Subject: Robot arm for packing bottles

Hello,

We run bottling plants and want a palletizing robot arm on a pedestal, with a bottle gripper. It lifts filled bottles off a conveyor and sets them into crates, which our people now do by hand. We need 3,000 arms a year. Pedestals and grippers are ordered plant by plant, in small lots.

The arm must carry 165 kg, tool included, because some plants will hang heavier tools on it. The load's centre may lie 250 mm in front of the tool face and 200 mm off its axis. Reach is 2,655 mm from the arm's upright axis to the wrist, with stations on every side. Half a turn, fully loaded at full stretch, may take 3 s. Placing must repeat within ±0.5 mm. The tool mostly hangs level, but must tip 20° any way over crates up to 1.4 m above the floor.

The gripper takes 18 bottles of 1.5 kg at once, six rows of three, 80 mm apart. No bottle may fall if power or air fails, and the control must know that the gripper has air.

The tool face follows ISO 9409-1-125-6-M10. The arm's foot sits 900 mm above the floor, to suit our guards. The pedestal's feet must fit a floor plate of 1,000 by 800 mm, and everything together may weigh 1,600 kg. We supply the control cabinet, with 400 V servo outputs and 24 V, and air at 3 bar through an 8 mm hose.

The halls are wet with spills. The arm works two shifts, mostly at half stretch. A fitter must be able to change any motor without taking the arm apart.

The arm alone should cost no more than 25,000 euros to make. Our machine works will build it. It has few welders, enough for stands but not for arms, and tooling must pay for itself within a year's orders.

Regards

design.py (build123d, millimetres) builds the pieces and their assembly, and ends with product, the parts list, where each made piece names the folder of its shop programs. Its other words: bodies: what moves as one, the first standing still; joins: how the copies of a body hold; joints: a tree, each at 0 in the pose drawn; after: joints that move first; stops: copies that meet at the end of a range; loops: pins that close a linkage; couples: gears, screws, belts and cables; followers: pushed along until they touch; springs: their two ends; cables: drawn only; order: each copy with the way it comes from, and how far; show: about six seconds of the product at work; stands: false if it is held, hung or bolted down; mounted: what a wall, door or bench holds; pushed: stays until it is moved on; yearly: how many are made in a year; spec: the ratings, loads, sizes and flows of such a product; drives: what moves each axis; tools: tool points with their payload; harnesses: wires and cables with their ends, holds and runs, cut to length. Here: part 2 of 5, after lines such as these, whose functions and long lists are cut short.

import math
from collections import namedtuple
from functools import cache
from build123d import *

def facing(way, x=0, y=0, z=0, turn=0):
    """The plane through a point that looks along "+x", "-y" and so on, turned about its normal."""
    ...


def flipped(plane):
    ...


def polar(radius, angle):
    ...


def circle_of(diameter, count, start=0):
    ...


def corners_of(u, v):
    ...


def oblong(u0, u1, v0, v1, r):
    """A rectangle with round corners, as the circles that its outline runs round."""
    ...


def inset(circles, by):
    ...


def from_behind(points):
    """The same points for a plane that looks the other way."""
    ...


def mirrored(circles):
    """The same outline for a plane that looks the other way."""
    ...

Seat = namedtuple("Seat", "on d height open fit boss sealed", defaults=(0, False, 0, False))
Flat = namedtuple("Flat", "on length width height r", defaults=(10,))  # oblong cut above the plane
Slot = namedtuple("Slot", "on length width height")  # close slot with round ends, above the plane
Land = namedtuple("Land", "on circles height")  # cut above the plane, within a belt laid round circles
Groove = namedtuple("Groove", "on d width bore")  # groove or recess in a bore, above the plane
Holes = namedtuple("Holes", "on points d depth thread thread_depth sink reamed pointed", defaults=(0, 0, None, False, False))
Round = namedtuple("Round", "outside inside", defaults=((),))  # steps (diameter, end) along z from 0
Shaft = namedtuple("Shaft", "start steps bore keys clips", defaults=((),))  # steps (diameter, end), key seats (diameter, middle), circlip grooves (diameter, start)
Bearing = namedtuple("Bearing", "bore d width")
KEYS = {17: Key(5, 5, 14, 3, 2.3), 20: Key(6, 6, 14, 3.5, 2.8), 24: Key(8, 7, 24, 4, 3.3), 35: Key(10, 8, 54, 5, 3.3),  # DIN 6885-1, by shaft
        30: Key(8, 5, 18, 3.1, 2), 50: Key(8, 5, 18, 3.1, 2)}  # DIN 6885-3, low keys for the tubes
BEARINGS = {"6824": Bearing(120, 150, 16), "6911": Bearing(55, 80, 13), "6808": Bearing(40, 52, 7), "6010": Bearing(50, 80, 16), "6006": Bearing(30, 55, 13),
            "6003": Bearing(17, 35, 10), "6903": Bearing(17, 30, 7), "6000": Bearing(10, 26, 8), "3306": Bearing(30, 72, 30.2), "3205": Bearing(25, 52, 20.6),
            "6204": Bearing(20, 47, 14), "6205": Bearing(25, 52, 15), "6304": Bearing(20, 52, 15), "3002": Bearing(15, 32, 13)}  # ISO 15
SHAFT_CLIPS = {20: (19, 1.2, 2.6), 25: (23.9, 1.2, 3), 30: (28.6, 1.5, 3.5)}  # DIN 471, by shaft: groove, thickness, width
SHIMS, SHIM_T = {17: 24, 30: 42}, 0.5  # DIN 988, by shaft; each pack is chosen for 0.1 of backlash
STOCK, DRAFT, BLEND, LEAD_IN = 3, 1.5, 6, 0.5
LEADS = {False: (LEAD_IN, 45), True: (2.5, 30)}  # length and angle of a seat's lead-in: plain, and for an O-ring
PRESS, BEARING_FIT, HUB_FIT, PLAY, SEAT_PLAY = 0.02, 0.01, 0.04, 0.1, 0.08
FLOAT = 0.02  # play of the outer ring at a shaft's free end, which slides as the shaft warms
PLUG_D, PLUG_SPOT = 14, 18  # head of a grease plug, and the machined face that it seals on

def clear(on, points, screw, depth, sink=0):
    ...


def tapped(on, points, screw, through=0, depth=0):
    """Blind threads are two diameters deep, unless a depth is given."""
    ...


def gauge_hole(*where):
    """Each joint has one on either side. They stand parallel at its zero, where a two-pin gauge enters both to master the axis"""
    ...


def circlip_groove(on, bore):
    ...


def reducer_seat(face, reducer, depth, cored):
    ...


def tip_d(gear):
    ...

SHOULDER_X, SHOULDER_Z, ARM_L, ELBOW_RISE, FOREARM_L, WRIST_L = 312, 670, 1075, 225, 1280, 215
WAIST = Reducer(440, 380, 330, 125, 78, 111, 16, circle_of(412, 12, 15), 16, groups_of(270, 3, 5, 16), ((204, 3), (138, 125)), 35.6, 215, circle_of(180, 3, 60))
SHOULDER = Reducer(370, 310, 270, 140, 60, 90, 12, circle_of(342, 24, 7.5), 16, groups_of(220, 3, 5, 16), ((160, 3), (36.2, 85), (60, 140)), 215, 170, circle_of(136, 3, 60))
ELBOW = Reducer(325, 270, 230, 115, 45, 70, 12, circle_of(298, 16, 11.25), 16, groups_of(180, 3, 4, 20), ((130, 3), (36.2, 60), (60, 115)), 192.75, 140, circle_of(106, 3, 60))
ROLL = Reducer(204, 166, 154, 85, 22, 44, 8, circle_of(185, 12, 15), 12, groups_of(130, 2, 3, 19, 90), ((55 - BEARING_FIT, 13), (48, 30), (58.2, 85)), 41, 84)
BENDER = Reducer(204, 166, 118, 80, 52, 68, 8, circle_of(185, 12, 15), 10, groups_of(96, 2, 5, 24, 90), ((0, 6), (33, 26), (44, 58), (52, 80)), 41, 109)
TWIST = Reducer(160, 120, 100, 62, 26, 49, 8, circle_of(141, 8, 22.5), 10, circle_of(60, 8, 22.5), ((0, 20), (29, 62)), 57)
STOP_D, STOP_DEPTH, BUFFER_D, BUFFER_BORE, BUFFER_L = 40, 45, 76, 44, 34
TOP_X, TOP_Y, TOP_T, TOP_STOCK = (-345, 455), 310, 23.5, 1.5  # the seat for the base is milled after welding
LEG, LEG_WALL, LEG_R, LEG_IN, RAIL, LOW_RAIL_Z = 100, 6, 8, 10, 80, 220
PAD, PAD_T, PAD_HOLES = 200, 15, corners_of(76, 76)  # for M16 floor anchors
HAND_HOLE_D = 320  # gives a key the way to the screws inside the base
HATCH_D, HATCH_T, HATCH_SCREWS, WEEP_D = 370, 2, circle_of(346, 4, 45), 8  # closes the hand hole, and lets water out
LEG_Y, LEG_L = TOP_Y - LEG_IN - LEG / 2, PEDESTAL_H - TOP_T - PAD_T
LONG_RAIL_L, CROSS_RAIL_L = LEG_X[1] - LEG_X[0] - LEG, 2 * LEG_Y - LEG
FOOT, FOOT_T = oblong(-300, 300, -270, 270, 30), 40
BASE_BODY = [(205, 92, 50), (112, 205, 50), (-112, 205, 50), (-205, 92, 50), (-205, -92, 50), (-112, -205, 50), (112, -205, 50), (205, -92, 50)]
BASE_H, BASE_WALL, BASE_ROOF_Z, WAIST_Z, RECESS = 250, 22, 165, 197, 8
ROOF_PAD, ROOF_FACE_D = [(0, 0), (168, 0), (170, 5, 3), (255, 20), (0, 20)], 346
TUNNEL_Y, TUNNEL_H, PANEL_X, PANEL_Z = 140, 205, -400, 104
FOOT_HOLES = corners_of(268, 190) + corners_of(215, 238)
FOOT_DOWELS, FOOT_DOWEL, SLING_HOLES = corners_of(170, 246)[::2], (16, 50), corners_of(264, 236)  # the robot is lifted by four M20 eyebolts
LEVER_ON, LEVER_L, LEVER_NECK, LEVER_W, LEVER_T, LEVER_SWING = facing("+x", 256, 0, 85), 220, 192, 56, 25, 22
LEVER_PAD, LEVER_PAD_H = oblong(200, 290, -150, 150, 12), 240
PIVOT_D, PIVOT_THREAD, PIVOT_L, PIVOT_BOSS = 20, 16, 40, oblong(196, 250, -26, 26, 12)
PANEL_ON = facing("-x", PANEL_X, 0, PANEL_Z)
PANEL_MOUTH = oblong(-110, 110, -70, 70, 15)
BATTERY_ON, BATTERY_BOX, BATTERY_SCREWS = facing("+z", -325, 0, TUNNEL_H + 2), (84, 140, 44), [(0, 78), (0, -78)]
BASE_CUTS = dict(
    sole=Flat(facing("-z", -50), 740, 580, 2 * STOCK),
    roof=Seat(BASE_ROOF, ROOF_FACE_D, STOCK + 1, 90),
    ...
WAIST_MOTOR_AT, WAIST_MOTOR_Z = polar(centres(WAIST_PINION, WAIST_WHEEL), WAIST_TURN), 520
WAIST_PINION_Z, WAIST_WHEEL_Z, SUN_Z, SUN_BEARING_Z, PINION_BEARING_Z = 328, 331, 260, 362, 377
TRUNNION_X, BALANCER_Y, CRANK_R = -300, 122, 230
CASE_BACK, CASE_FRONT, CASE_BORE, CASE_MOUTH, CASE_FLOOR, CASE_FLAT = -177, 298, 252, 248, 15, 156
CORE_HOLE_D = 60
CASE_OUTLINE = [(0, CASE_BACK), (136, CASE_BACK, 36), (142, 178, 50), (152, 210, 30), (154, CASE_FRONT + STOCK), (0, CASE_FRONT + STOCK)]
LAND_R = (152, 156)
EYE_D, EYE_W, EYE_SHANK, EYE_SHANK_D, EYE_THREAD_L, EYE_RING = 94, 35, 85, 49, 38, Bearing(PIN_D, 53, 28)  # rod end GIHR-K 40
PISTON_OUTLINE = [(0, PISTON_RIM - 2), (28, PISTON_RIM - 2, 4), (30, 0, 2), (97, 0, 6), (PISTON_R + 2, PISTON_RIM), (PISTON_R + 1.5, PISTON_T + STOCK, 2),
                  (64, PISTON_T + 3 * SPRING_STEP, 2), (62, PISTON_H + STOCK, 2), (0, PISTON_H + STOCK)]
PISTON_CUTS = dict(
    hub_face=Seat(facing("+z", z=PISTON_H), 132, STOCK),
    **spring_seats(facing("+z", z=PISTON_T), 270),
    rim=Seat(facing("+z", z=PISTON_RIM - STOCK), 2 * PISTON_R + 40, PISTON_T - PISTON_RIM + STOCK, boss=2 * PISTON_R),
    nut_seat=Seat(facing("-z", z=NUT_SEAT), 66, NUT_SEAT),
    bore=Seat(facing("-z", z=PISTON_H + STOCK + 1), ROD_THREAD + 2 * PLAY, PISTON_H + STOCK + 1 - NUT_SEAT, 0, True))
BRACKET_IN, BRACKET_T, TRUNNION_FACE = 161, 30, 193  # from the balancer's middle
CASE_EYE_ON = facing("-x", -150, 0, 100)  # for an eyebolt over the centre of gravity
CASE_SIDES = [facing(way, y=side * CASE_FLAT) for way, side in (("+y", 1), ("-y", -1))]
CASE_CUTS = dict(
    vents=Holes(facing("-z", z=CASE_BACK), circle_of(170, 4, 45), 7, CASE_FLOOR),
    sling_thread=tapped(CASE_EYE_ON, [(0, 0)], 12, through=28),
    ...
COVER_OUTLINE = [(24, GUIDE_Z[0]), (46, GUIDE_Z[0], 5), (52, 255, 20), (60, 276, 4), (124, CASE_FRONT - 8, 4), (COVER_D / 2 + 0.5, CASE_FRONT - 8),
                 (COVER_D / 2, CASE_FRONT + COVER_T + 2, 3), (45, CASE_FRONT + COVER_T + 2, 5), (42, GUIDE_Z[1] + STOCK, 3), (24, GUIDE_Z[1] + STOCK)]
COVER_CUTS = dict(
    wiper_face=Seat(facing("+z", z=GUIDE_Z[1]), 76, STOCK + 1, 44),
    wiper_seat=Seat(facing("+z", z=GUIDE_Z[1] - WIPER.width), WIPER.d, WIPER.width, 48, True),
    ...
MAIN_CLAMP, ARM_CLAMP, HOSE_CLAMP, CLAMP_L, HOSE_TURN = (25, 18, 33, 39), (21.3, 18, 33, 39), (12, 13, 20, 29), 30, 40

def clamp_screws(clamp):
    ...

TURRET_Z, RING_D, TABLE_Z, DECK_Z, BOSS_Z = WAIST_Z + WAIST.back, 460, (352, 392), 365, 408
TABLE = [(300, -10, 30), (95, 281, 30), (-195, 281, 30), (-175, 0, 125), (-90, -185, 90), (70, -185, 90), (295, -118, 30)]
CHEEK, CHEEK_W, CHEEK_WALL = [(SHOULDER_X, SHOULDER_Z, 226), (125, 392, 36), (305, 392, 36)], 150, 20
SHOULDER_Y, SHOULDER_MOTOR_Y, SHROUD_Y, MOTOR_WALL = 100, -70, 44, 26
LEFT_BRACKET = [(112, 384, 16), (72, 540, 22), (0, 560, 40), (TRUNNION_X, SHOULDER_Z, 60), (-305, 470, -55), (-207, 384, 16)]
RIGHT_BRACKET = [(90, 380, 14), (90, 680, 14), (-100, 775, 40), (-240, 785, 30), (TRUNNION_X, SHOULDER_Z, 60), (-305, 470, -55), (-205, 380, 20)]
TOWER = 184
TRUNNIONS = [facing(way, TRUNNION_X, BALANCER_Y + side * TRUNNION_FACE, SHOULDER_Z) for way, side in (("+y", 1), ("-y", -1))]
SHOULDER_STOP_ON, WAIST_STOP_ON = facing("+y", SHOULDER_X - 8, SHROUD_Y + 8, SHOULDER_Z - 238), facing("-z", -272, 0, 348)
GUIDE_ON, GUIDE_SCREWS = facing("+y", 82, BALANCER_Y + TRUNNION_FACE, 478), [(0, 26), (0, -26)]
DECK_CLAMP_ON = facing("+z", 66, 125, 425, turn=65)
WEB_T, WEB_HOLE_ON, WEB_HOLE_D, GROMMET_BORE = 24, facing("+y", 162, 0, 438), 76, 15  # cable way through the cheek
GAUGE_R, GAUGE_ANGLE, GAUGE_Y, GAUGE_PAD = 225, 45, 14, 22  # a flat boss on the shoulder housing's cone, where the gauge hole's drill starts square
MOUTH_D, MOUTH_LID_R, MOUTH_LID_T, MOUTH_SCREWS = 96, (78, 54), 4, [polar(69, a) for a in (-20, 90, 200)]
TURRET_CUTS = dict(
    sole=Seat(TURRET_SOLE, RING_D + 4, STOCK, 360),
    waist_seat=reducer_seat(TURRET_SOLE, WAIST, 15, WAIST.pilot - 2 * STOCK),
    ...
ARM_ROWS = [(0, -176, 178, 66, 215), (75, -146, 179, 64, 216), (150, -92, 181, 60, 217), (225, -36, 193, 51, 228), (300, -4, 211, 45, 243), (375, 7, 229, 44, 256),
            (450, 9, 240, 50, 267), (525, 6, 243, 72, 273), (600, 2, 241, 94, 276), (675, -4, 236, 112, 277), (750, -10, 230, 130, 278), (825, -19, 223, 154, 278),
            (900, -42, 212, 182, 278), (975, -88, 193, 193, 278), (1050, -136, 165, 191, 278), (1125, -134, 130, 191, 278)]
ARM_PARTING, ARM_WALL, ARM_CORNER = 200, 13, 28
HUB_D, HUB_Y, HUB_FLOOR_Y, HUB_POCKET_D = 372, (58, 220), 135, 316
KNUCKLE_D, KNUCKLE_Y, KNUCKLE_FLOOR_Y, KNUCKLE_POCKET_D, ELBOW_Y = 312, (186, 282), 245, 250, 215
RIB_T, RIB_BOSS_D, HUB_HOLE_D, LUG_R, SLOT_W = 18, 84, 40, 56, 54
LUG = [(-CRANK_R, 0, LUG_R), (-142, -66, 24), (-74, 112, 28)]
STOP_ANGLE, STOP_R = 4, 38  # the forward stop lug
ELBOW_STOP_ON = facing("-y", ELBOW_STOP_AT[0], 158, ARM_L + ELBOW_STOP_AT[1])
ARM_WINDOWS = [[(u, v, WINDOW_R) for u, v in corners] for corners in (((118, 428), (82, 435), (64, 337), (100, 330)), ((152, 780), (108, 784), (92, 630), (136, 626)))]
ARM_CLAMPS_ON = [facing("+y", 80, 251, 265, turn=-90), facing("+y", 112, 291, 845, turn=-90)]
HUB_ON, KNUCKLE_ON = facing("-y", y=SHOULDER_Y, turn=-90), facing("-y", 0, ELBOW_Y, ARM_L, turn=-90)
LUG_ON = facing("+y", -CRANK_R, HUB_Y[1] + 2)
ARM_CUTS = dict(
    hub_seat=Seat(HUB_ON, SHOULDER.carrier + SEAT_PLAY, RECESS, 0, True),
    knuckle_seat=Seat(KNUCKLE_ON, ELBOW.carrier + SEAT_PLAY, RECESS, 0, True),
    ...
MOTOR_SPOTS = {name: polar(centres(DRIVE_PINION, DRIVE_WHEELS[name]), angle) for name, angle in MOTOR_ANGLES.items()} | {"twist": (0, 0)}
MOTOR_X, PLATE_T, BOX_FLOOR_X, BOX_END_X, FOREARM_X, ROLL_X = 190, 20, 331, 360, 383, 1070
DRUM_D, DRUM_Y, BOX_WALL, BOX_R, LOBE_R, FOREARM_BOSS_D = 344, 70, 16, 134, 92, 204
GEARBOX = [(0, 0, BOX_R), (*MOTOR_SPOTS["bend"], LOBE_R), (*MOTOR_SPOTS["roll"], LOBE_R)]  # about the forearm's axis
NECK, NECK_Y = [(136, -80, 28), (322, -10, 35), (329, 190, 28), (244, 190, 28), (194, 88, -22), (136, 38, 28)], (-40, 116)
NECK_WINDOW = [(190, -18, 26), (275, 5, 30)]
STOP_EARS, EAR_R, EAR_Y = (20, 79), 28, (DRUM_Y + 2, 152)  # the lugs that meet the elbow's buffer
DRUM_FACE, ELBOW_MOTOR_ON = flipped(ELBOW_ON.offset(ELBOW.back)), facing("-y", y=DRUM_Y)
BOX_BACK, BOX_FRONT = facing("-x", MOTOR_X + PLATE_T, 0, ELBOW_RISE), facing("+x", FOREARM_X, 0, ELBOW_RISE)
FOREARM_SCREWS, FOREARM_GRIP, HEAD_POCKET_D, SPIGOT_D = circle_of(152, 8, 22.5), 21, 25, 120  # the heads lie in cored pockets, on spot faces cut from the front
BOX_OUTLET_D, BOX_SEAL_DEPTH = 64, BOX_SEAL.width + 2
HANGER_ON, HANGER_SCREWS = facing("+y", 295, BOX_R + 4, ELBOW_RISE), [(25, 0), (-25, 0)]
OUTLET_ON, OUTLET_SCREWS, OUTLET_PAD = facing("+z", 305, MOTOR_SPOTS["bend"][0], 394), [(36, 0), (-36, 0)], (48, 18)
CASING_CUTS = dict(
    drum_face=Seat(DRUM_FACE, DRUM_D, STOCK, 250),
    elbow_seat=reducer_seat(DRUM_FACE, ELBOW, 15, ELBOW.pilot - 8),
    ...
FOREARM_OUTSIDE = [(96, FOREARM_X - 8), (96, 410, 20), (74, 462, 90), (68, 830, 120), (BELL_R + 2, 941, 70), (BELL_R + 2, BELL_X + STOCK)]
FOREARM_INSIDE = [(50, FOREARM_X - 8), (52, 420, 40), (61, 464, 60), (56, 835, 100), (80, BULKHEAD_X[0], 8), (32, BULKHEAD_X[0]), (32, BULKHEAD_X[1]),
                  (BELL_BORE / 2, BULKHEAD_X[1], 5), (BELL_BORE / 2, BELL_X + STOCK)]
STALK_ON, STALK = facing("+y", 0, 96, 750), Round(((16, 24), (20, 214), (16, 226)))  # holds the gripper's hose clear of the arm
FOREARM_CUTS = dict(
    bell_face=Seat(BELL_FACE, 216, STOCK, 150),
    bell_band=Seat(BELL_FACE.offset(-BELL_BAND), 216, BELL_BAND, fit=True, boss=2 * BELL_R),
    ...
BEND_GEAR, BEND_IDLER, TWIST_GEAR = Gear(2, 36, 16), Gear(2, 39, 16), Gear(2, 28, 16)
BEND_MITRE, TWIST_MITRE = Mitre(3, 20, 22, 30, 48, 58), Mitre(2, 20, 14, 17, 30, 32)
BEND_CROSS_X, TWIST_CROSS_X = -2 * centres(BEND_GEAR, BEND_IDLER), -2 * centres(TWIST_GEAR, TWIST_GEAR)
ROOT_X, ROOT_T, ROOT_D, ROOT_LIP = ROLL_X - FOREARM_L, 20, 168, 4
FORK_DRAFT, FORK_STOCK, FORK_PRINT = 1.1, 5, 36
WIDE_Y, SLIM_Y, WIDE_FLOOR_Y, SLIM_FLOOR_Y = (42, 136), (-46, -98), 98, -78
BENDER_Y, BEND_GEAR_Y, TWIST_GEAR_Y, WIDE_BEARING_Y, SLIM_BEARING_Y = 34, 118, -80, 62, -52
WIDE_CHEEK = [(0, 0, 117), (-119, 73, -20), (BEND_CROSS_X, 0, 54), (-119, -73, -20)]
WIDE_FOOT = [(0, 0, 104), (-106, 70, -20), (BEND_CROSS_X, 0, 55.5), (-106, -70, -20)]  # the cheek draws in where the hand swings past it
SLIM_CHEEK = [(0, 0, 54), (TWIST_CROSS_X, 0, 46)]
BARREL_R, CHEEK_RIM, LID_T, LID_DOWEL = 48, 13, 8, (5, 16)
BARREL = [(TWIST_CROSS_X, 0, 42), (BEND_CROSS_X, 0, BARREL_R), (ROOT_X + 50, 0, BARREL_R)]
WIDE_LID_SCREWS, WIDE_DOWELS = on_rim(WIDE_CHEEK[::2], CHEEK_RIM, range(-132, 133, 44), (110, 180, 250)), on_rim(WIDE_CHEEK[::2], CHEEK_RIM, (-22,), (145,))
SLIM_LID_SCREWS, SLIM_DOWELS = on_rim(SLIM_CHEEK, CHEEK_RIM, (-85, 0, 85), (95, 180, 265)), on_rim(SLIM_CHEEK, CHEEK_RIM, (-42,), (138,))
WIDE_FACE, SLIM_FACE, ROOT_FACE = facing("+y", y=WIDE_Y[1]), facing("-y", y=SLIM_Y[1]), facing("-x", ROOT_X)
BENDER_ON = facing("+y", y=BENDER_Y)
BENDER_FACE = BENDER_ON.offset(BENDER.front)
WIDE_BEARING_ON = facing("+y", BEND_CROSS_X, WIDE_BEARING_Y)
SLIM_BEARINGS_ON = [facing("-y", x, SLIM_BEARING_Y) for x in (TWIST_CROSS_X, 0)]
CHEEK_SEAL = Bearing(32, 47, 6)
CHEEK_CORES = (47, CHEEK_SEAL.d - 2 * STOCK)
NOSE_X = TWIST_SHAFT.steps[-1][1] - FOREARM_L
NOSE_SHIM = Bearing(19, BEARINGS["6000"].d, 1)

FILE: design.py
FORK_CUTS = dict(
    wide_face=Flat(facing("+y", -44, WIDE_Y[1]), 344, 258, FORK_STOCK + 1),
    flange_room=Seat(BENDER_FACE, BENDER.flange + 2, FORK_STOCK + 1, BENDER.pilot - 10),
    bender_seat=reducer_seat(BENDER_FACE, BENDER, BENDER_FACE.origin.Y - WIDE_Y[0] + 1, BENDER.pilot - 2 * STOCK),
    bender_screws=tapped(BENDER_FACE, BENDER.case_points, BENDER.case_screw),
    wide_seat=Seat(WIDE_BEARING_ON, 72, WIDE_FLOOR_Y + 1.5 - WIDE_BEARING_Y, 66, True, sealed=True),
    wide_circlip=circlip_groove(WIDE_BEARING_ON.offset(BEARINGS["3306"].width), 72),
    wide_screws=tapped(WIDE_FACE, WIDE_LID_SCREWS, 5),
    wide_dowels=Holes(WIDE_FACE, WIDE_DOWELS, LID_DOWEL[0], LID_DOWEL[1] - LID_T + 1, reamed=True),
    slim_face=Flat(facing("-y", -52, SLIM_Y[1]), 236, 130, FORK_STOCK + 1),
    **{f"slim_seat_{k}": Seat(on, 52, SLIM_BEARING_Y - SLIM_FLOOR_Y + 1.5, CHEEK_CORES[k], True, sealed=True) for k, on in enumerate(SLIM_BEARINGS_ON)},
    seal_seat=Seat(SLIM_BEARINGS_ON[1].offset(-CHEEK_SEAL.width - 1), CHEEK_SEAL.d, CHEEK_SEAL.width + 1, CHEEK_CORES[1], True),
    **{f"slim_circlip_{k}": circlip_groove(on.offset(BEARINGS["3205"].width), 52) for k, on in enumerate(SLIM_BEARINGS_ON)},
    slim_screws=tapped(SLIM_FACE, SLIM_LID_SCREWS, 5),
    slim_dowels=Holes(SLIM_FACE, SLIM_DOWELS, LID_DOWEL[0], LID_DOWEL[1] - LID_T + 1, reamed=True),
    **{f"screw_ledge_{k}": Flat(facing(way, ROOT_X + ROOT_T + 10, 0, side * 50), 20, 130, 36) for k, (way, side) in enumerate((("+z", 1), ("-z", -1)))},
    **{f"grease_{port}": tapped(facing(way, BEND_CROSS_X - 8).offset(BARREL_R - 2), [(0, 0)], 8, through=12)._replace(sink=(PLUG_SPOT, 3)) for port, way in (("inlet", "+z"), ("outlet", "-z"))},
    root_lip=Seat(ROOT_FACE.offset(ROOT_LIP), ROOT_D + 6, FORK_STOCK + 1, 66),
    root_seat=Seat(ROOT_FACE, ROLL.carrier + SEAT_PLAY, ROOT_LIP, 66, True),
    nose_seat=Seat(facing("-x", NOSE_X + NOSE_SHIM.width), BEARINGS["6000"].d + FLOAT, 10, 0, True),
    root_screws=clear(ROOT_FACE, ROLL.out_points, ROLL.out_screw, ROOT_T),
    roll_gauge=gauge_hole(ROOT_FACE, ROOT_D / 2, 180, -ROOT_T / 2),
    bend_gauge=gauge_hole(facing("-y", y=-60), 55, 60))
BEND_GEAR_BLANK, TWIST_GEAR_BLANK = (Round(((tip_d(gear), gear.width),), ((20, gear.width),)) for gear in (BEND_GEAR, TWIST_GEAR))
# Each idler's pin is pressed into the lid, and a screw draws its head, the bearing and a ring tight against that
IDLER_FLOOR, IDLER_RING = 3, Bearing(15 + PLAY, 21, 2)
BEND_IDLER_BLANK, TWIST_IDLER_BLANK = (Round(((tip_d(gear), gear.width),), ((29, IDLER_FLOOR), (32 - BEARING_FIT, gear.width))) for gear in (BEND_IDLER, TWIST_GEAR))
IDLER_PIN = Round(((20, IDLER_FLOOR), (15 + BEARING_FIT, BEND_IDLER.width + IDLER_RING.width + LID_T - 0.5)))
BEND_BEVEL_SHAFT = Shaft(30, ((30 + BEARING_FIT, BEND_MITRE.back + SHIM_T), (38, WIDE_BEARING_Y), (30 + BEARING_FIT, 97), (26, BEND_GEAR_Y), (20 + HUB_FIT, BEND_GEAR_Y + BEND_GEAR.width)),
                         0, ((30, 44), (20, BEND_GEAR_Y + BEND_GEAR.width / 2)), ((30, WIDE_BEARING_Y + BEARINGS["3306"].width),))
TWIST_BEVEL_SHAFT = Shaft(16, ((17 + BEARING_FIT, TWIST_MITRE.back + SHIM_T), (45, 44), (CHEEK_SEAL.bore, -SLIM_BEARING_Y), (25 + BEARING_FIT, -TWIST_GEAR_Y), (20 + HUB_FIT, TWIST_GEAR.width - TWIST_GEAR_Y)),
                          0, ((17, 24), (20, TWIST_GEAR.width / 2 - TWIST_GEAR_Y)), ((25, BEARINGS["3205"].width - SLIM_BEARING_Y),))
# The bend reducer's input shaft has a bearing on each side of its gear: one locates it in the carrier, the other floats in the lid.
# Of the mesh's 900 N (2,250 at the peak) they take a third and two thirds
BEND_BEARING_Y, JOURNAL_COVER_D, JOURNAL_COVER_T, JOURNAL_SCREWS = 92, 60, 4, circle_of(44, 3)
BEND_CLIP_Y = BEND_BEARING_Y + BEARINGS["6205"].width
BEND_INPUT_SHAFT = Shaft(42, ((32, BEND_BEARING_Y), (25 + BEARING_FIT, BEND_GEAR_Y), (20 + HUB_FIT, WIDE_Y[1]), (17 + BEARING_FIT, WIDE_Y[1] + BEARINGS["6903"].width)),
                         0, ((20, BEND_GEAR_Y + BEND_GEAR.width / 2),), ((25, BEND_CLIP_Y),))
BENDER_CIRCLIP = circlip_groove(facing("+z", z=BEND_CLIP_Y - BENDER_Y), 52)
HAND_D, HAND_Y, FLANGE_T = 126, (-42, BENDER_Y + 4), 26
TWIST_ON = facing("-x", WRIST_L - FLANGE_T)
HAND_FACE = flipped(TWIST_ON.offset(TWIST.back))
HAND_X, HAND_BEARINGS_X = WRIST_L - FLANGE_T - TWIST.back, (36, 92)
SPACER_X = HAND_BEARINGS_X[0] + BEARINGS["6204"].width
SPACER = Round(((27, HAND_BEARINGS_X[1] - SPACER_X),), ((20 + PLAY, HAND_BEARINGS_X[1] - SPACER_X),))
INPUT_SHAFT = Shaft(16, ((17 + BEARING_FIT, TWIST_MITRE.back + SHIM_T), (20 + BEARING_FIT, HAND_BEARINGS_X[1] + BEARINGS["6304"].width), (26, 165)),
                    0, ((17, 24),), ((20, HAND_BEARINGS_X[0] - SHAFT_CLIPS[20][1] - PLAY),))
HAND_OUTSIDE = [(0, 30), (36, 30), (37, 109, 6), (80, 121, 4), (80, HAND_X + STOCK), (0, HAND_X + STOCK)]
# Both nipples are sunk: the bevel room's passes the fork, and the hose slides over the twist reducer's
NIPPLE_SUNK, TWIST_INLET_ON = 10, facing("-y", HAND_X - 23, -68)
HAND_CUTS = dict(
    face=Seat(HAND_FACE, 172, STOCK, 100),
    twist_seat=reducer_seat(HAND_FACE, TWIST, 14, 42),
    bearing_seat=Seat(facing("+x", HAND_BEARINGS_X[1]), 52, HAND_X - 14 - HAND_BEARINGS_X[1], 41, True),
    floating_seat=Seat(facing("+x", HAND_BEARINGS_X[0] - 4), BEARINGS["6204"].d + FLOAT, HAND_BEARINGS_X[1] - HAND_BEARINGS_X[0] + 4, 41, True),
    circlip=circlip_groove(facing("+x", INPUT_SHAFT.steps[1][1]), 52),
    twist_screws=tapped(HAND_FACE, TWIST.case_points, TWIST.case_screw, depth=14),
    carrier_seat=Seat(BENDER_ON, BENDER.carrier + SEAT_PLAY, 4, 46, True),
    carrier_screws=tapped(BENDER_ON, BENDER.out_points, BENDER.out_screw),
    seal_seat=Seat(facing("-y", y=HAND_Y[0] + 8), 62, 8, 54, True),
    grease_inlet=tapped(facing("+z", z=HAND_D / 2 - NIPPLE_SUNK), [(0, 0)], 8, depth=10)._replace(depth=30, sink=(PLUG_SPOT, NIPPLE_SUNK + 3)),
    grease_outlet=tapped(facing("-z").offset(HAND_D / 2 - 1), [(0, 0)], 8)._replace(depth=39, sink=(PLUG_SPOT, 4)),
    twist_inlet=tapped(TWIST_INLET_ON, [(0, 0)], 8, depth=10)._replace(depth=44, sink=(PLUG_SPOT, NIPPLE_SUNK + 3)),
    bend_gauge=gauge_hole(facing("-y", y=-15), HAND_D / 2, 60),
    twist_gauge=gauge_hole(HAND_FACE, 80, 0, -8))

# Tool flange, ISO 9409-1-125-6-M10; z = 0 is its face and it lies toward +z
FLANGE_PILOT, FLANGE_GRIP = (80, 8), 7.5
FLANGE = Round(((160 - PRESS, FLANGE_T - 2), (112, FLANGE_T + 4)), (FLANGE_PILOT, (30, FLANGE_T), (TWIST.carrier + SEAT_PLAY / 2, FLANGE_T + 4)))
TOOL_SCREWS, TOOL_DOWEL = circle_of(125, 6, 30), circle_of(125, 1)
FLANGE_CUTS = dict(
    carrier_screws=clear(facing("-z", z=FLANGE_T - FLANGE_GRIP), TWIST.out_points, TWIST.out_screw, FLANGE_GRIP, sink=FLANGE_T - FLANGE_GRIP - FLANGE_PILOT[1]),
    twist_gauge=gauge_hole(Plane.XY, 80, 180, 14),
    tool_screws=tapped(facing("-z"), TOOL_SCREWS, 10, through=FLANGE_T - 2),
    dowel=Holes(facing("-z"), TOOL_DOWEL, 10, FLANGE_T - 2, reamed=True))

# Gripper; z runs down from the flange and x along the crate
ADAPTER_H, ADAPTER_RIM = 60, 4
ADAPTER = Round(((172, ADAPTER_RIM + ADAPTER_H),), ((160 + SEAT_PLAY, ADAPTER_RIM), (84, ADAPTER_RIM + ADAPTER_H)))
ADAPTER_SCREWS = [polar(55, a) for a in (60, 120, 240, 300)]
# Adapter, deck and manifold are clamped metal to metal, and two dowels locate the manifold on the adapter
ADAPTER_DOWELS, GRIPPER_DOWEL, DOWEL_DEPTH, ADAPTER_WASHER = circle_of(152, 2, 45), (8, 32), 13, Bearing(10.5, 20, 2)
ADAPTER_CUTS = dict(
    tool_screws=clear(facing("+z", z=ADAPTER_RIM + 20), TOOL_SCREWS, 10, 20, sink=ADAPTER_H - 20),
    deck_screws=tapped(facing("+z", z=ADAPTER_RIM + ADAPTER_H), ADAPTER_SCREWS, 10, depth=23),
    manifold_dowels=Holes(facing("+z", z=ADAPTER_RIM + ADAPTER_H), ADAPTER_DOWELS, GRIPPER_DOWEL[0], DOWEL_DEPTH, reamed=True),
    dowel=Holes(facing("-z", z=ADAPTER_RIM), TOOL_DOWEL, 10, 14, reamed=True))
DECK_L, DECK_W, DECK_T, MANIFOLD_T, GASKET_T, GASKET_SQUEEZED = 530, 250, 8, 20, 2, 1.6
CUP_PITCH, CUP_D, CUP_L, CUP_STEM = 80, 56, 200, 16
CUPS = [((i - 2.5) * CUP_PITCH, j * CUP_PITCH) for i in range(6) for j in (-1, 0, 1)]
DECK_SCREWS = corners_of(245, 108) + corners_of(85, 108) + corners_of(125, 40) + [(245, 0), (-245, 0)]
VALVE_X, VALVE, VALVE_SCREWS = 2 * CUP_PITCH, (110, 70, 52), corners_of(45, 26)
SKIRT_H, SKIRT_T, SKIRT_SCREWS = 205, 2, [(-200, 0), (0, 0), (200, 0)]
CHANNEL_W, CHANNEL_DEPTH = 12, 4
GASKET_W, GASKET_BED = 26, 29  # the gasket lies over the channels only, in a bed whose depth sets its squeeze
SKIRT_SIDES = [facing(way, 0, side * DECK_W / 2, MANIFOLD_T / 2) for way, side in (("+y", 1), ("-y", -1))]
MANIFOLD_CUTS = dict(
    **{f"gasket_bed_{j + 1}": Flat(facing("-z", 0, j * CUP_PITCH, GASKET_SQUEEZED), 5 * CUP_PITCH + GASKET_BED, GASKET_BED, GASKET_SQUEEZED) for j in (-1, 0, 1)},
    cross_bed=Flat(facing("-z", VALVE_X, 0, GASKET_SQUEEZED), GASKET_BED, 2 * CUP_PITCH, GASKET_SQUEEZED),
    **{f"channel_{j + 1}": Flat(facing("-z", 0, j * CUP_PITCH, CHANNEL_DEPTH), 5 * CUP_PITCH + CHANNEL_W, CHANNEL_W, CHANNEL_DEPTH, CHANNEL_W / 2) for j in (-1, 0, 1)},
    cross_channel=Flat(facing("-z", VALVE_X, 0, CHANNEL_DEPTH), CHANNEL_W, 2 * CUP_PITCH + CHANNEL_W, CHANNEL_DEPTH, CHANNEL_W / 2),
    cups=tapped(facing("-z"), CUPS, CUP_STEM, through=MANIFOLD_T),
    deck_screws=tapped(facing("-z"), DECK_SCREWS, 6),
    adapter_screws=clear(facing("-z"), ADAPTER_SCREWS, 10, MANIFOLD_T),
    dowels=Holes(facing("-z"), from_behind(ADAPTER_DOWELS), GRIPPER_DOWEL[0], DOWEL_DEPTH, reamed=True),
    **{f"skirt_screws_{k}": tapped(on, SKIRT_SCREWS, 6) for k, on in enumerate(SKIRT_SIDES)})
VALVE_PORTS = {"port": facing("-y", -25, -30, 24), "coil": facing("-y", 10, -30, 24)}
DECK_CLAMP_HOLES = tapped(facing("-z", 58, 106), clamp_screws(HOSE_CLAMP), 6, through=DECK_T)  # both threads come out beside the gasket
VALVE_HOLES = tapped(facing("-z", VALVE_X), VALVE_SCREWS, 5, through=DECK_T)
CHECK_L, SWITCH_H = 30, 40  # a non-return valve keeps the cups filled if the air fails, and a switch reports their pressure
SWITCH_AT = CUPS[-1]
SWITCH_HOLE = tapped(facing("-z", *SWITCH_AT), [(0, 0)], 5, through=DECK_T)


# Sketches and features that several pieces share

def outline(points, on=Plane.XY):
    """A closed outline through (u, v) or (u, v, corner radius)."""
    with BuildSketch(on) as sketch:
        Polygon(*[point[:2] for point in points], align=None)
        for u, v, radius in (point for point in points if len(point) == 3):
            fillet(sketch.vertices().sort_by_distance((u, v, 0))[0], radius)
    return sketch.sketch


def belt(circles):
    """Start, middle and end of each arc of a belt laid anticlockwise round circles (u, v, radius); a negative radius is a hollow."""
    normals = []
    for (u0, v0, r0), (u1, v1, r1) in zip(circles, circles[1:] + circles[:1]):
        normals.append(math.degrees(math.atan2(v1 - v0, u1 - u0) - math.acos((r0 - r1) / math.hypot(u1 - u0, v1 - v0))))
    arcs = []
    for (u, v, r), start, end in zip(circles, normals[-1:] + normals[:-1], normals):
        sweep = (end - start) % 360 if r > 0 else -((start - end) % 360)
        arcs.append([Vector(u, v) + Vector(polar(r, start + share * sweep)) for share in (0, 0.5, 1)])
    return arcs


def wrap(circles, on=Plane.XY):
    arcs = belt(circles)
    with BuildSketch(on) as sketch:
        with BuildLine():
            for arc, following in zip(arcs, arcs[1:] + arcs[:1]):
                ThreePointArc(*arc)
                Line(arc[2], following[0])
        make_face()
    return sketch.sketch


def spin(points, on=Plane.XY, mode=Mode.ADD):
    """Revolves an outline of (radius, height) about the plane's normal."""
    revolve(outline(points, Plane(on.origin, on.x_dir, -on.y_dir)), Axis(on.origin, on.z_dir), mode=mode)


def disc(on, d, height, mode=Mode.ADD):
    with Locations(on.offset(height / 2).location):
        Cylinder(d / 2, abs(height), mode=mode)


def block(on, length, width, height, mode=Mode.ADD):
    with Locations(on.offset(height / 2).location):
        Box(length, width, abs(height), mode=mode)


def boss(circles, on, height, edge=0, draft=DRAFT):
    """A drafted body that stands on a plane, with its far edge rounded."""
    with BuildPart() as body:
        extrude(wrap(circles, on), height, taper=draft)
        if edge:
            fillet(body.faces().sort_by(Axis(on.origin, on.z_dir))[-1].edges(), edge)
    return body.part


def places(holes, lift=0):
    """Where the screws of a set of holes stand."""
    return [holes.on.location * Pos(u, v, lift) for u, v in holes.points]


def removed(cut):
    """The metal that a seat, flat, slot, land, groove or set of holes takes away."""
    with BuildPart() as tool:
        if isinstance(cut, Seat):
            length, angle = LEADS[cut.sealed]
            outer, inner, top, lead = cut.d / 2, cut.boss / 2, cut.height, length * cut.fit
            wall = [(outer, top - lead), (outer + lead * math.tan(math.radians(angle)), top)] if lead and not inner else [(outer, top)]
            spigot = [(inner - lead, top), (inner, top - lead)] if lead and inner else [(inner, top)]
            spin([(inner, 0), (outer, 0), *wall, *spigot])
        elif isinstance(cut, Flat):
            with BuildSketch():
                if min(cut.length, cut.width) > 2 * cut.r:
                    RectangleRounded(cut.length, cut.width, cut.r)
                else:
                    SlotOverall(max(cut.length, cut.width), 2 * cut.r, rotation=90 * (cut.width > cut.length))
            extrude(amount=cut.height)
        elif isinstance(cut, Slot):
            with BuildSketch():
                SlotOverall(cut.length, cut.width)
            extrude(amount=cut.height)
        elif isinstance(cut, Land):
            extrude(wrap(cut.circles), cut.height)
        elif isinstance(cut, Groove):
            disc(Plane.XY, cut.d, cut.width)
        else:
            disc(Plane.XY, cut.d, -cut.depth)
            if cut.thread:
                disc(Plane.XY, cut.thread, -cut.thread_depth)
            if cut.pointed:
                spin([(0, -cut.depth - 0.3 * cut.d), (cut.d / 2, -cut.depth), (0, -cut.depth)])
            if cut.sink:
                disc(Plane.XY, *cut.sink)
    return [place * tool.part for place in (places(cut) if isinstance(cut, Holes) else [cut.on.location])]


def machine(*cuts):
    """Cuts the faces and seats, then the holes, into the part that is being built."""
    for cut in cuts:
        if not isinstance(cut, Holes):
            add(removed(cut), mode=Mode.SUBTRACT)
    if holes := [hole for cut in cuts if isinstance(cut, Holes) for hole in removed(cut)]:
        add(holes, mode=Mode.SUBTRACT)


def profile(shape):
    """The half section of a turned piece, anticlockwise, with a lead-in on each outer corner."""
    def stairs(steps):
        return [(d / 2, z) for (d, end), start in zip(steps, [0] + [end for _, end in steps]) for z in (start, end)]

    corners = stairs(shape.outside) + stairs(shape.inside or [(0, shape.outside[-1][1])])[::-1]
    points = []
    for before, here, after in zip(corners[-1:] + corners[:-1], corners, corners[1:] + corners[:1]):
        come, go = Vector(here) - Vector(before), Vector(after) - Vector(here)
        if here[0] and come.cross(go).Z > 0 and min(come.length, go.length) > 2 * LEAD_IN:
            points += [tuple(Vector(here) + way.normalized() * LEAD_IN)[:2] for way in (-come, go)]
        else:
            points.append(here)
    return points


def turned(shape, *cuts):
    with BuildPart() as part:
        spin(profile(shape))
        machine(*cuts)
    return part.part


def ring(bore, d, width):
    with BuildPart() as part:
        with BuildSketch():
            Circle(d / 2)
            if bore:
                Circle(bore / 2, mode=Mode.SUBTRACT)
        extrude(amount=width)
    return part.part


def keyway(shaft, start, end):
    """A hub's keyway, toward +x."""
    reach = shaft / 2 + KEYS[shaft].hub_depth
    block(facing("+z", reach / 2, 0, start), reach, KEYS[shaft].width, end - start, Mode.SUBTRACT)


def fitted_key(shaft, start, end):
    """The key that a bought shaft comes with, toward +x."""
    key = KEYS[shaft]
    block(facing("+z", shaft / 2 - key.shaft_depth + key.height / 2, 0, start), key.height, key.width - PRESS, end - start)


BACKLASH = 0.15


def flank(module, pitch, thinned):
    """Root, middle and tip of an involute tooth of 20 degrees: their radii, and half the tooth's angle at each."""
    def involute(r):
        angle = math.acos(min(pitch * math.cos(math.radians(20)) / r, 1))
        return math.tan(angle) - angle

    radii = (pitch - 1.25 * module, pitch - 0.2 * module, pitch + module)
    return radii, [math.degrees((math.pi * module / 2 - thinned) / (2 * pitch) + involute(pitch) - involute(r)) for r in radii]


def tooth_outline(gear):
    """The first tooth is on +x."""
    radii, halves = flank(gear.module, gear.module * gear.teeth / 2, BACKLASH)
    root, _, tip = radii
    step = 360 / gear.teeth
    with BuildSketch() as sketch:
        with BuildLine():
            rise, fall = ([polar(r, side * half) for r, half in zip(radii, halves)] for side in (-1, 1))
            tooth = [ThreePointArc(*rise), ThreePointArc(rise[2], (tip, 0), fall[2]), ThreePointArc(*fall), Line(fall[0], polar(root, step - halves[0]))]
            add([edge.rotate(Axis.Z, k * step) for k in range(1, gear.teeth) for edge in tooth])
        make_face()
    return sketch.sketch


def gear_wheel(gear, blank, keyed=0, *cuts):
    """A turned blank with teeth on its largest step; keyed: the shaft whose keyway it has."""
    with BuildPart() as part:
        spin(profile(blank._replace(outside=[(d + 2 * (d == tip_d(gear)), end) for d, end in blank.outside])))
        extrude(tooth_outline(gear), blank.outside[-1][1], mode=Mode.INTERSECT)
        if keyed:
            keyway(keyed, 0, blank.outside[-1][1])
        machine(*cuts)
    return part.part


# Pedestal

TOP_HOLES = tapped(facing("+z", z=TOP_T), FOOT_HOLES, 20, through=TOP_T)
TOP_DOWELS = Holes(TOP_HOLES.on, FOOT_DOWELS, FOOT_DOWEL[0], TOP_T, reamed=True)
HATCH_HOLES = tapped(facing("-z"), HATCH_SCREWS, 6)
SEAT_X, SEAT_Y, ISLAND = (-400, 310), 280, 170  # the seat is a frame of four lands round the hand hole
TOP_SEAT = {name: Flat(facing("+z", (x0 + x1) / 2, (y0 + y1) / 2, TOP_T, turn=180), x1 - x0, y1 - y0, TOP_STOCK, 32) for name, (x0, x1, y0, y1) in dict(
    left_land=(*SEAT_X, ISLAND, SEAT_Y), right_land=(*SEAT_X, -SEAT_Y, -ISLAND), rear_land=(SEAT_X[0], -ISLAND, -SEAT_Y, SEAT_Y), front_land=(ISLAND, SEAT_X[1], -SEAT_Y, SEAT_Y)).items()}


def make_pedestal_top():
    with BuildPart() as part:
        extrude(wrap(oblong(*TOP_X, -TOP_Y, TOP_Y, 12)), TOP_T + TOP_STOCK)
        disc(Plane.XY, HAND_HOLE_D, TOP_T + TOP_STOCK, Mode.SUBTRACT)
        machine(*TOP_SEAT.values(), TOP_HOLES, TOP_DOWELS, HATCH_HOLES)
    return part.part


def make_pedestal_foot():
    with BuildPart() as part:
        with BuildSketch():
            RectangleRounded(PAD, PAD, 12)
            with Locations((0, 0), *PAD_HOLES):  # the leg's vent and four anchor holes
                Circle(9, mode=Mode.SUBTRACT)
        extrude(amount=PAD_T)
    return part.part


def box_tube(side, length):
    with BuildPart() as part:
        with BuildSketch():
            RectangleRounded(side, LEG, LEG_R)
            RectangleRounded(side - 2 * LEG_WALL, LEG - 2 * LEG_WALL, LEG_R - LEG_WALL, mode=Mode.SUBTRACT)
        extrude(amount=length)
    return part.part


def make_pedestal_leg():
    return box_tube(LEG, LEG_L)


def make_long_rail():
    return box_tube(RAIL, LONG_RAIL_L)


def make_cross_rail():
    return box_tube(RAIL, CROSS_RAIL_L)


# Castings: each has a skin with its machining stock, rooms that cores leave in it, and cuts

def casting(skin, rooms, cuts):
    with BuildPart() as part:
        add(skin)
        add(rooms, mode=Mode.SUBTRACT)
        machine(*cuts.values())
    return part.part


@cache
def base_skin():
    sole = Plane.XY.offset(-STOCK)
    with BuildPart() as skin:
        add(boss(FOOT, sole, FOOT_T + STOCK, 6))
        add(boss(BASE_BODY, sole, BASE_H + STOCK, 18))
        fillet(skin.edges(Select.NEW), BLEND)
        add(boss(oblong(PANEL_X - 2 * STOCK, -200, -TUNNEL_Y, TUNNEL_Y, 12), sole, TUNNEL_H + STOCK, 6, 1.1))
        fillet(skin.edges(Select.NEW), BLEND - 1)
        add(boss(oblong(-45, 45, -88, 88, 10), BATTERY_ON.offset(-6), 6 + STOCK))
        add(boss(LEVER_PAD, sole, LEVER_PAD_H + STOCK, 5))
        add(boss([(0.5, 0, 203), (-0.5, 0, 203)], facing("-z", z=BASE_H), BASE_H - WAIST_Z - RECESS, 6, 3), mode=Mode.SUBTRACT)  # well for the reducer
    return skin.part


@cache
def base_rooms():
    with BuildPart() as rooms:
        add(boss(inset(BASE_BODY, BASE_WALL), Plane.XY.offset(-STOCK), BASE_ROOF_Z + 14, 16))
        extrude(wrap(PANEL_MOUTH, PANEL_ON.offset(10)), -220)
        spin(ROOF_PAD, facing("+z", z=BASE_ROOF_Z - STOCK), Mode.SUBTRACT)
        extrude(wrap(oblong(-20, 20, 130, 250, 8), facing("+z", z=BASE_ROOF_Z + 1)), 20, mode=Mode.SUBTRACT)  # rib for the drain
        extrude(wrap(PIVOT_BOSS, facing("+z", z=LEVER_ON.origin.Z - 26)), BASE_ROOF_Z, mode=Mode.SUBTRACT)
        disc(Plane.XY, 94, WAIST_Z + RECESS)
    return rooms.part


def make_base():
    return casting(base_skin(), base_rooms(), BASE_CUTS)


def side_plane(y):
    """The plane at y whose u is x and whose v is z; it looks to the right."""
    return facing("-y", y=y)

@cache
def turret_skin():
    low, high = TABLE_Z
    tower_x, tower_y = WAIST_MOTOR_AT
    with BuildPart() as skin:
        extrude(wrap(TABLE, Plane.XY.offset(low)), high - low)
        extrude(outline([(0, low), (330, low + 5), (330, high - 5), (0, high), (-330, high - 5), (-330, low + 5)], Plane.YZ), 400, both=True, mode=Mode.INTERSECT)  # draft of the table
        spin([(0, TURRET_Z - STOCK), (RING_D / 2, TURRET_Z - STOCK), (RING_D / 2, low - 8, 12), (RING_D / 2 + 24, low + 10), (0, low + 10)])
        spin([(0, low), (92, low), (80, BOSS_Z, 4), (0, BOSS_Z)])
        add(boss(CHEEK, side_plane(0), CHEEK_W, 14))
        add(boss(inset(CHEEK, CHEEK_WALL + 4), side_plane(-WEB_T), 260, 0, -DRAFT), mode=Mode.SUBTRACT)
        spin([(0, -SHROUD_Y), (204, -SHROUD_Y, 8), (224, 1), (200, 16), (196, 30), (168, 73, 14), (0, 73)], facing("-y", SHOULDER_X, 0, SHOULDER_Z))  # housing of the shoulder reducer
        add(boss(oblong(GAUGE_R - GAUGE_PAD, GAUGE_R, -GAUGE_PAD / 2, GAUGE_PAD / 2, 4), facing("+y", SHOULDER_X, -2, SHOULDER_Z, GAUGE_ANGLE), GAUGE_Y + GAUGE_PAD / 2, 2))
        add(boss(oblong(-44, 40, -40, 48, 14), SHOULDER_STOP_ON.offset(-SHROUD_Y - 10), SHROUD_Y + 10 + STOCK))
        spin([(0, -60), (36, -60, 5), (48, -38, 6), (48, -12, 4), (33, STOCK), (0, STOCK)], WAIST_STOP_ON)
        add(boss(oblong(-18, 18, -32, 32, 8), DECK_CLAMP_ON.offset(-41), 41 + STOCK))
        add(boss(mirrored(LEFT_BRACKET), facing("+y", y=BALANCER_Y + BRACKET_IN), BRACKET_T, 8))
        add(boss(RIGHT_BRACKET, side_plane(BALANCER_Y - BRACKET_IN), BRACKET_T, 8))
        add(boss(oblong(tower_x - TOWER / 2 - 4, tower_x + TOWER / 2 + 4, low + 10, WAIST_MOTOR_Z + STOCK, 12), side_plane(-60), TOWER / 2 - tower_y - 60, 6, 0))
        for on in TRUNNIONS:
            spin([(0, -5), (53, -5), (50, STOCK), (0, STOCK)], on)
        add(boss(oblong(-16, 16, -42, 42, 8), GUIDE_ON.offset(-5), 5 + STOCK))
        add(boss([(40, 0, 7), (-40, 0, 7)], facing("+y", -92, BALANCER_Y + TRUNNION_FACE - 5, 560), 9, 3))  # rib on the left bracket
    return skin.part


@cache
def turret_rooms():
    floor = -SHOULDER_MOTOR_Y - MOTOR_WALL
    with BuildPart() as rooms:
        spin([(0, TURRET_Z - STOCK), (WAIST.pilot / 2 - STOCK, TURRET_Z - STOCK), (WAIST.pilot / 2 - STOCK, DECK_Z, 8), (92, DECK_Z), (88, SUN_BEARING_Z - STOCK),
              (56, SUN_BEARING_Z - STOCK), (56, BOSS_Z - 6), (MOUTH_D / 2, BOSS_Z - 6), (MOUTH_D / 2, BOSS_Z), (56, BOSS_Z), (56, BOSS_Z + 58, 30), (0, BOSS_Z + 58)])
        spin([(0, WAIST_PINION_Z - 4), (42, WAIST_PINION_Z - 4, 3), (42, PINION_BEARING_Z - 2), (37, PINION_BEARING_Z - 2), (37, 440), (53, 440),
              (53, WAIST_MOTOR_Z + 8), (0, WAIST_MOTOR_Z + 8)], facing("+z", *WAIST_MOTOR_AT))
        add(boss(oblong(-76, 76, -74, 104, 20), facing("+z", *WAIST_MOTOR_AT, TABLE_Z[1]), 96, 8))  # hollow of the tower
        disc(WEB_HOLE_ON, WEB_HOLE_D, -WEB_T)
        spin([(0, -SHROUD_Y), (189, -SHROUD_Y), (188, -13), (151, -13), (151, floor, 4), (53, floor), (53, 73), (0, 73)], facing("-y", SHOULDER_X, 0, SHOULDER_Z))
        for on in TRUNNIONS:
            disc(on.offset(STOCK), 44, -STOCK - TRUNNION_FACE + BRACKET_IN)
    return rooms.part


def make_turret():
    return casting(turret_skin(), turret_rooms(), TURRET_CUTS)


def arm_section(z, back, front, inner, outer, wall=0):
    """A section of the lower arm: widest at the parting, with round corners."""
    back, front, inner, outer = back + wall, front - wall, inner + wall, outer - wall
    middle = (inner + outer) / 2 if wall else ARM_PARTING
    with BuildSketch(Plane.XY.offset(z)) as sketch:
        with BuildLine():
            for side, start, end in ((outer, front, back), (inner, back, front)):
                depth = side - middle
                r = min(ARM_CORNER - wall, 0.7 * abs(depth))
                lean, rise = 0.05 * abs(depth), 1 - r / abs(depth)
                corner = [(0, 0), (lean * rise, rise), (lean, 1), (lean + r, 1)]
                way = math.copysign(1, end - start)
                poles = [(start + way * u, middle + depth * v) for u, v in corner] + [(end - way * u, middle + depth * v) for u, v in corner[::-1]]
                for k in (0, 3, 6):
                    Line(*poles[k:k + 2])
                for k in (1, 4):
                    Bezier(*poles[k:k + 3])
        make_face()
    return sketch.sketch


def hub_pocket(on, d, floor, top):
    """The pocket for a hub's screws, with three ribs and a boss."""
    with BuildPart() as pocket:
        spin([(RIB_BOSS_D / 2 + 3, floor, 5), (d / 2 - 6, floor, 10), (d / 2, top + 1), (0, top + 1), (0, top - 16), (RIB_BOSS_D / 2, top - 16, 5)], on)
        for angle in (60, 180, 300):
            rib = on.location * Rot(0, 0, angle) * Plane.YZ.location
            extrude(outline([(-RIB_T / 2 - 2, floor - 1), (RIB_T / 2 + 2, floor - 1), (RIB_T / 2 - 1, top - 22, 5), (1 - RIB_T / 2, top - 22, 5)], Plane(rib)), d, mode=Mode.SUBTRACT)
    return pocket.part


@cache
def lower_arm_skin():
    with BuildPart() as skin:
        loft([arm_section(*row) for row in ARM_ROWS])
        for z, d, (inner, outer) in ((0, HUB_D, HUB_Y), (ARM_L, KNUCKLE_D, KNUCKLE_Y)):
            spin([(0, inner), (d / 2 - 0.025 * (ARM_PARTING - inner), inner, 6), (d / 2, ARM_PARTING + 0.5), (d / 2 - 0.025 * (outer - ARM_PARTING), outer, 8), (0, outer)], facing("+y", z=z, turn=90 if z == 0 else -90))
        add(boss(LUG, side_plane(ARM_PARTING - 0.5), ARM_PARTING - HUB_Y[0] - 2.5, 5, 1).fuse(boss(mirrored(LUG), facing("+y", y=ARM_PARTING - 0.5), HUB_Y[1] - ARM_PARTING - 1.5, 6)))
        spin([(0, -8), (LUG_R - 7.5, -8), (LUG_R - 9, STOCK), (0, STOCK)], LUG_ON)
        stop_x, stop_z = polar(CRANK_R - 28, STOP_ANGLE)
        spin([(0, HUB_Y[0] + 2), (STOP_R, HUB_Y[0] + 2, 4), (STOP_R + 1, HUB_Y[0] + 36), (0, HUB_Y[0] + 36)], facing("+y", stop_x, 0, stop_z))
        for on in ARM_CLAMPS_ON:
            add(boss(oblong(-20, 20, -32, 32, 10), on.offset(-29), 29 + STOCK))
        spin([(0, -32), (44, -32), (40, STOCK), (0, STOCK)], ELBOW_STOP_ON)
    return skin.part


@cache
def lower_arm_hollow():
    with BuildPart() as room:
        loft([arm_section(*row, ARM_WALL) for row in ARM_ROWS[2:-2]])
        for z, d in ((0, HUB_D - 10), (ARM_L, KNUCKLE_D - 6)):
            disc(facing("+y", z=z, turn=90 if z == 0 else -90), d, 300, Mode.SUBTRACT)
        for on in ARM_CLAMPS_ON:
            extrude(wrap(oblong(-16, 16, -28, 28, 10), on), -32, mode=Mode.SUBTRACT)
        spin([(0, -STOP_DEPTH - 10), (34, -STOP_DEPTH - 10, 8), (42, 5), (0, 5)], ELBOW_STOP_ON, Mode.SUBTRACT)
        for window in ARM_WINDOWS:
            extrude(wrap(window, side_plane(300)), 100)
    return room.part


@cache
def lower_arm_rooms():
    with BuildPart() as rooms:
        add(lower_arm_hollow())
        for on, reducer, d, floor, (inner, outer) in ((HUB_ON, SHOULDER, HUB_POCKET_D, HUB_FLOOR_Y, HUB_Y), (KNUCKLE_ON, ELBOW, KNUCKLE_POCKET_D, KNUCKLE_FLOOR_Y, KNUCKLE_Y)):
            axis = flipped(on).offset(-on.origin.Y)
            add(hub_pocket(axis, d, floor + 2, outer))
            spin([(0, inner - 1), (reducer.pilot / 2 + 6, inner - 1), (reducer.pilot / 2 + 4, on.origin.Y - RECESS, 3), (0, on.origin.Y - RECESS)], axis)
            spin([(0, floor + 2), (HUB_HOLE_D / 2 - 2, floor + 2, 3), (HUB_HOLE_D / 2, outer), (0, outer)], axis)
        disc(Plane((0, 178, 0), z_dir=(1, 0, 1.6)).offset(130), 50, 80)  # core opening in the hub's pocket
        extrude(wrap([(-CRANK_R, 0, EYE_D / 2 + 5), (-CRANK_R - 10, 70, 40), (-CRANK_R - 60, 0, 50), (-CRANK_R, -70, 42)], side_plane(BALANCER_Y)), SLOT_W / 2, both=True)
    return rooms.part


def make_lower_arm():
    return casting(lower_arm_skin(), lower_arm_rooms(), ARM_CUTS)


@cache
def balancer_case_skin():
    with BuildPart() as skin:
        spin(CASE_OUTLINE)
        with BuildPart() as lands:  # the trunnion bosses run on to the flange
            extrude(wrap([(0, 0, 42), (0, 245, 48)], side_plane(0)), 160, both=True)
            spin([(0, -50), (LAND_R[0], -50), (LAND_R[1], CASE_FRONT), (0, CASE_FRONT)], mode=Mode.INTERSECT)
        for on in CASE_SIDES:
            spin([(0, -14), (40, -14), (34, STOCK), (0, STOCK)], on)
        spin([(0, -18), (24, -18), (17, 0, 2), (0, 0)], CASE_EYE_ON)
    return skin.part


@cache
def balancer_case_rooms():
    with BuildPart() as rooms:
        floor = CASE_BACK + CASE_FLOOR
        spin([(0, CASE_BACK), (CORE_HOLE_D / 2, CASE_BACK), (CORE_HOLE_D / 2, floor), (CASE_BORE / 2, floor, 26), (CASE_BORE / 2, CASE_FRONT - 40),
              (CASE_MOUTH / 2, CASE_FRONT - 20), (CASE_MOUTH / 2, CASE_FRONT + STOCK), (0, CASE_FRONT + STOCK)])
    return rooms.part


def make_balancer_case():
    return casting(balancer_case_skin(), balancer_case_rooms(), CASE_CUTS)


@cache
def balancer_cover_skin():
    with BuildPart() as skin:
        spin(COVER_OUTLINE)
    return skin.part


def make_balancer_cover():
    with BuildPart() as part:
        add(balancer_cover_skin())
        machine(*COVER_CUTS.values())
    return part.part


@cache
def piston_skin():
    with BuildPart() as skin:
        spin(PISTON_OUTLINE)
    return skin.part


def make_piston():
    with BuildPart() as part:
        add(piston_skin())
        machine(*PISTON_CUTS.values())
    return part.part


@cache
def elbow_casing_skin():
    parting = MOTOR_SPOTS["bend"][0]
    with BuildPart() as skin:
        extrude(wrap(GEARBOX, facing("+x", MOTOR_X + PLATE_T - STOCK, 0, ELBOW_RISE)), 160)
        extrude(outline([(BOX_END_X + 4, parting), (BOX_END_X + 1, -240), (400, -240), (400, 140), (BOX_END_X - 2, 140)]), 400, mode=Mode.SUBTRACT)  # draft of the front
        disc(BOX_FRONT.offset(STOCK), FOREARM_BOSS_D, BOX_FLOOR_X - FOREARM_X)
        spin([(0, DRUM_Y - STOCK), (DRUM_D / 2, DRUM_Y - STOCK), (DRUM_D / 2 - 3, DRUM_FACE.origin.Y + STOCK, 5), (0, DRUM_FACE.origin.Y + STOCK)], facing("+y"))
        add(boss(mirrored(NECK), facing("+y", y=NECK_Y[0]), NECK_Y[1] - NECK_Y[0], 8, 1.1))
        for angle in STOP_EARS:
            lug, foot = polar(205, angle), facing("+y", y=EAR_Y[0])
            add(boss(mirrored([(*polar(125, angle), 42), (*lug, EAR_R + 2)]), foot, DRUM_FACE.origin.Y - EAR_Y[0] - 8))
            spin([(0, 0), (EAR_R + 1, 0), (EAR_R - 1, EAR_Y[1] - EAR_Y[0], 3), (0, EAR_Y[1] - EAR_Y[0])], facing("+y", lug[0], EAR_Y[0], lug[1]))
        add(boss(oblong(-42, 42, -16, 16, 8), HANGER_ON.offset(-10), 10 + STOCK))
        u, v = OUTLET_PAD
        extrude(outline([(-u - 1, 0), (-u, -v, 6), (u, -v, 6), (u + 1, 0), (u, v, 6), (-u, v, 6)], OUTLET_ON.offset(STOCK)), -28)
    return skin.part


@cache
def elbow_casing_rooms():
    with BuildPart() as rooms:
        add(boss(mirrored(inset(NECK, BOX_WALL)), facing("+y", y=NECK_Y[0] + BOX_WALL), NECK_Y[1] - NECK_Y[0] - 2 * BOX_WALL, 6, 1.1))
        extrude(wrap(GEARBOX, facing("+x", MOTOR_X, 0, ELBOW_RISE)), 200, mode=Mode.SUBTRACT)
        disc(facing("+y", y=DRUM_Y - STOCK), DRUM_D - 2, NECK_Y[1] - DRUM_Y, Mode.SUBTRACT)
        extrude(wrap(mirrored(NECK_WINDOW), facing("+y", y=NECK_Y[0])), BOX_WALL + 1)
        add(boss(inset(GEARBOX, BOX_WALL), facing("+x", MOTOR_X + PLATE_T - STOCK, 0, ELBOW_RISE), BOX_FLOOR_X - MOTOR_X - PLATE_T + STOCK, 3, 0))
        disc(facing("+x", BOX_FLOOR_X, 0, ELBOW_RISE), BOX_OUTLET_D, FOREARM_X + STOCK + 8 - BOX_FLOOR_X)
        pocket = FOREARM_X - FOREARM_GRIP - STOCK - BOX_FLOOR_X
        for u, v in FOREARM_SCREWS:
            spin([(0, -1), (HEAD_POCKET_D / 2 + 2, -1), (HEAD_POCKET_D / 2, pocket, 2), (0, pocket)], facing("+x", BOX_FLOOR_X, u, ELBOW_RISE + v))
        spin([(0, DRUM_Y - STOCK), (53, DRUM_Y - STOCK), (53, DRUM_Y + MOTOR_WALL), (131, DRUM_Y + MOTOR_WALL, 3), (132, DRUM_FACE.origin.Y + STOCK), (0, DRUM_FACE.origin.Y + STOCK)], facing("+y"))
    return rooms.part


def make_elbow_casing():
    return casting(elbow_casing_skin(), elbow_casing_rooms(), CASING_CUTS)


@cache
def forearm_skin():
    with BuildPart() as skin:
        spin([(0, FOREARM_OUTSIDE[0][1]), *FOREARM_OUTSIDE, (0, FOREARM_OUTSIDE[-1][1])])
        spin([(0, -35), (23, -35), (17, STOCK), (0, STOCK)], STALK_ON)
        fillet(skin.edges(Select.NEW), BLEND)
    return skin.part


@cache
def forearm_rooms():
    with BuildPart() as rooms:
        spin([(0, FOREARM_INSIDE[0][1]), *FOREARM_INSIDE, (0, FOREARM_INSIDE[-1][1])])
    return rooms.part


def make_forearm():
    return casting(forearm_skin(), forearm_rooms(), FOREARM_CUTS)


def parted(body, on, start, end):
    """The stretch of a body between two levels along a plane's x. Its two end faces have draft from the fork's parting, z = 0."""
    reach = 130
    lean = reach * math.tan(math.radians(FORK_DRAFT))
    with BuildPart() as part:
        add(body)
        extrude(outline([(start, 0), (start + lean, -reach), (end - lean, -reach), (end, 0), (end - lean, reach), (start + lean, reach)], on), 300, both=True, mode=Mode.INTERSECT)
    return part.part


@cache
def wrist_fork_skin():
    with BuildPart() as flange:
        disc(facing("+x", ROOT_X - 10, turn=180), ROOT_D, 2 * ROOT_T)
    with BuildPart() as wide_cheek:
        loft([wrap(WIDE_FOOT, facing("+y", y=WIDE_Y[0])), wrap(inset(WIDE_CHEEK, -1.2), BENDER_FACE.offset(-2))], ruled=True)
        add(boss(inset(WIDE_CHEEK, -1.2), BENDER_FACE.offset(-2), 60, 0, 1.2))
    with BuildPart() as skin:
        add(parted(flange.part, Plane.XZ, ROOT_X - ROOT_LIP - FORK_STOCK, ROOT_X + ROOT_T + STOCK))
        add(parted(boss(BARREL, side_plane(50), 110, 0, 0), Plane.YZ, SLIM_Y[0] - 5, WIDE_Y[0] + 5))
        disc(facing("+x", ROOT_X), 92, 50)
        add(parted(wide_cheek.part, Plane.YZ, WIDE_Y[0], WIDE_Y[1] + FORK_STOCK))
        add(parted(boss(inset(SLIM_CHEEK, -1), side_plane(SLIM_Y[0]), 60, 0, 1.2), Plane.YZ, SLIM_Y[1] - FORK_STOCK, SLIM_Y[0]))
    return skin.part


@cache
def wrist_fork_rooms():
    """One core, whose box parts where the mould does. It runs on out of all five openings, as its prints"""
    def bore(x, d):
        return facing("+y", x, -150).location * ring(0, d, 350)

    wide_room, slim_room = (boss(inset(cheek, CHEEK_RIM), facing("+y", y=-150), 350, 0, 0) for cheek in (WIDE_CHEEK, SLIM_CHEEK))
    stretches = [parted(body, Plane.YZ, start, end) for body, start, end in (
        (wide_room, WIDE_FLOOR_Y, WIDE_Y[1] + FORK_PRINT), (bore(0, BENDER.flange + 3), BENDER_FACE.origin.Y + STOCK, WIDE_Y[1]),
        (bore(0, BENDER.pilot - 2 * STOCK), *WIDE_Y), (bore(0, BENDER.carrier), WIDE_Y[0] - FORK_PRINT / 2, WIDE_Y[1]), (bore(BEND_CROSS_X, 66), 0, WIDE_Y[1]),
        (slim_room, SLIM_Y[1] - FORK_PRINT, SLIM_FLOOR_Y + 0.6), (bore(TWIST_CROSS_X, CHEEK_CORES[0]), SLIM_Y[1], 0), (bore(0, CHEEK_CORES[1]), SLIM_Y[1], SLIM_Y[0] + FORK_PRINT / 2))]
    with BuildPart() as rooms:
        add(stretches)
        root = ROOT_X - ROOT_LIP - FORK_PRINT
        spin([(0, root - 6), (35, root, 3), (35, BEND_CROSS_X + 5), (30, TWIST_CROSS_X), (18, NOSE_X - 9, 3), (0, NOSE_X - 7)], facing("+x", turn=90))
    return rooms.part


def make_wrist_fork():
    return casting(wrist_fork_skin(), wrist_fork_rooms(), FORK_CUTS)
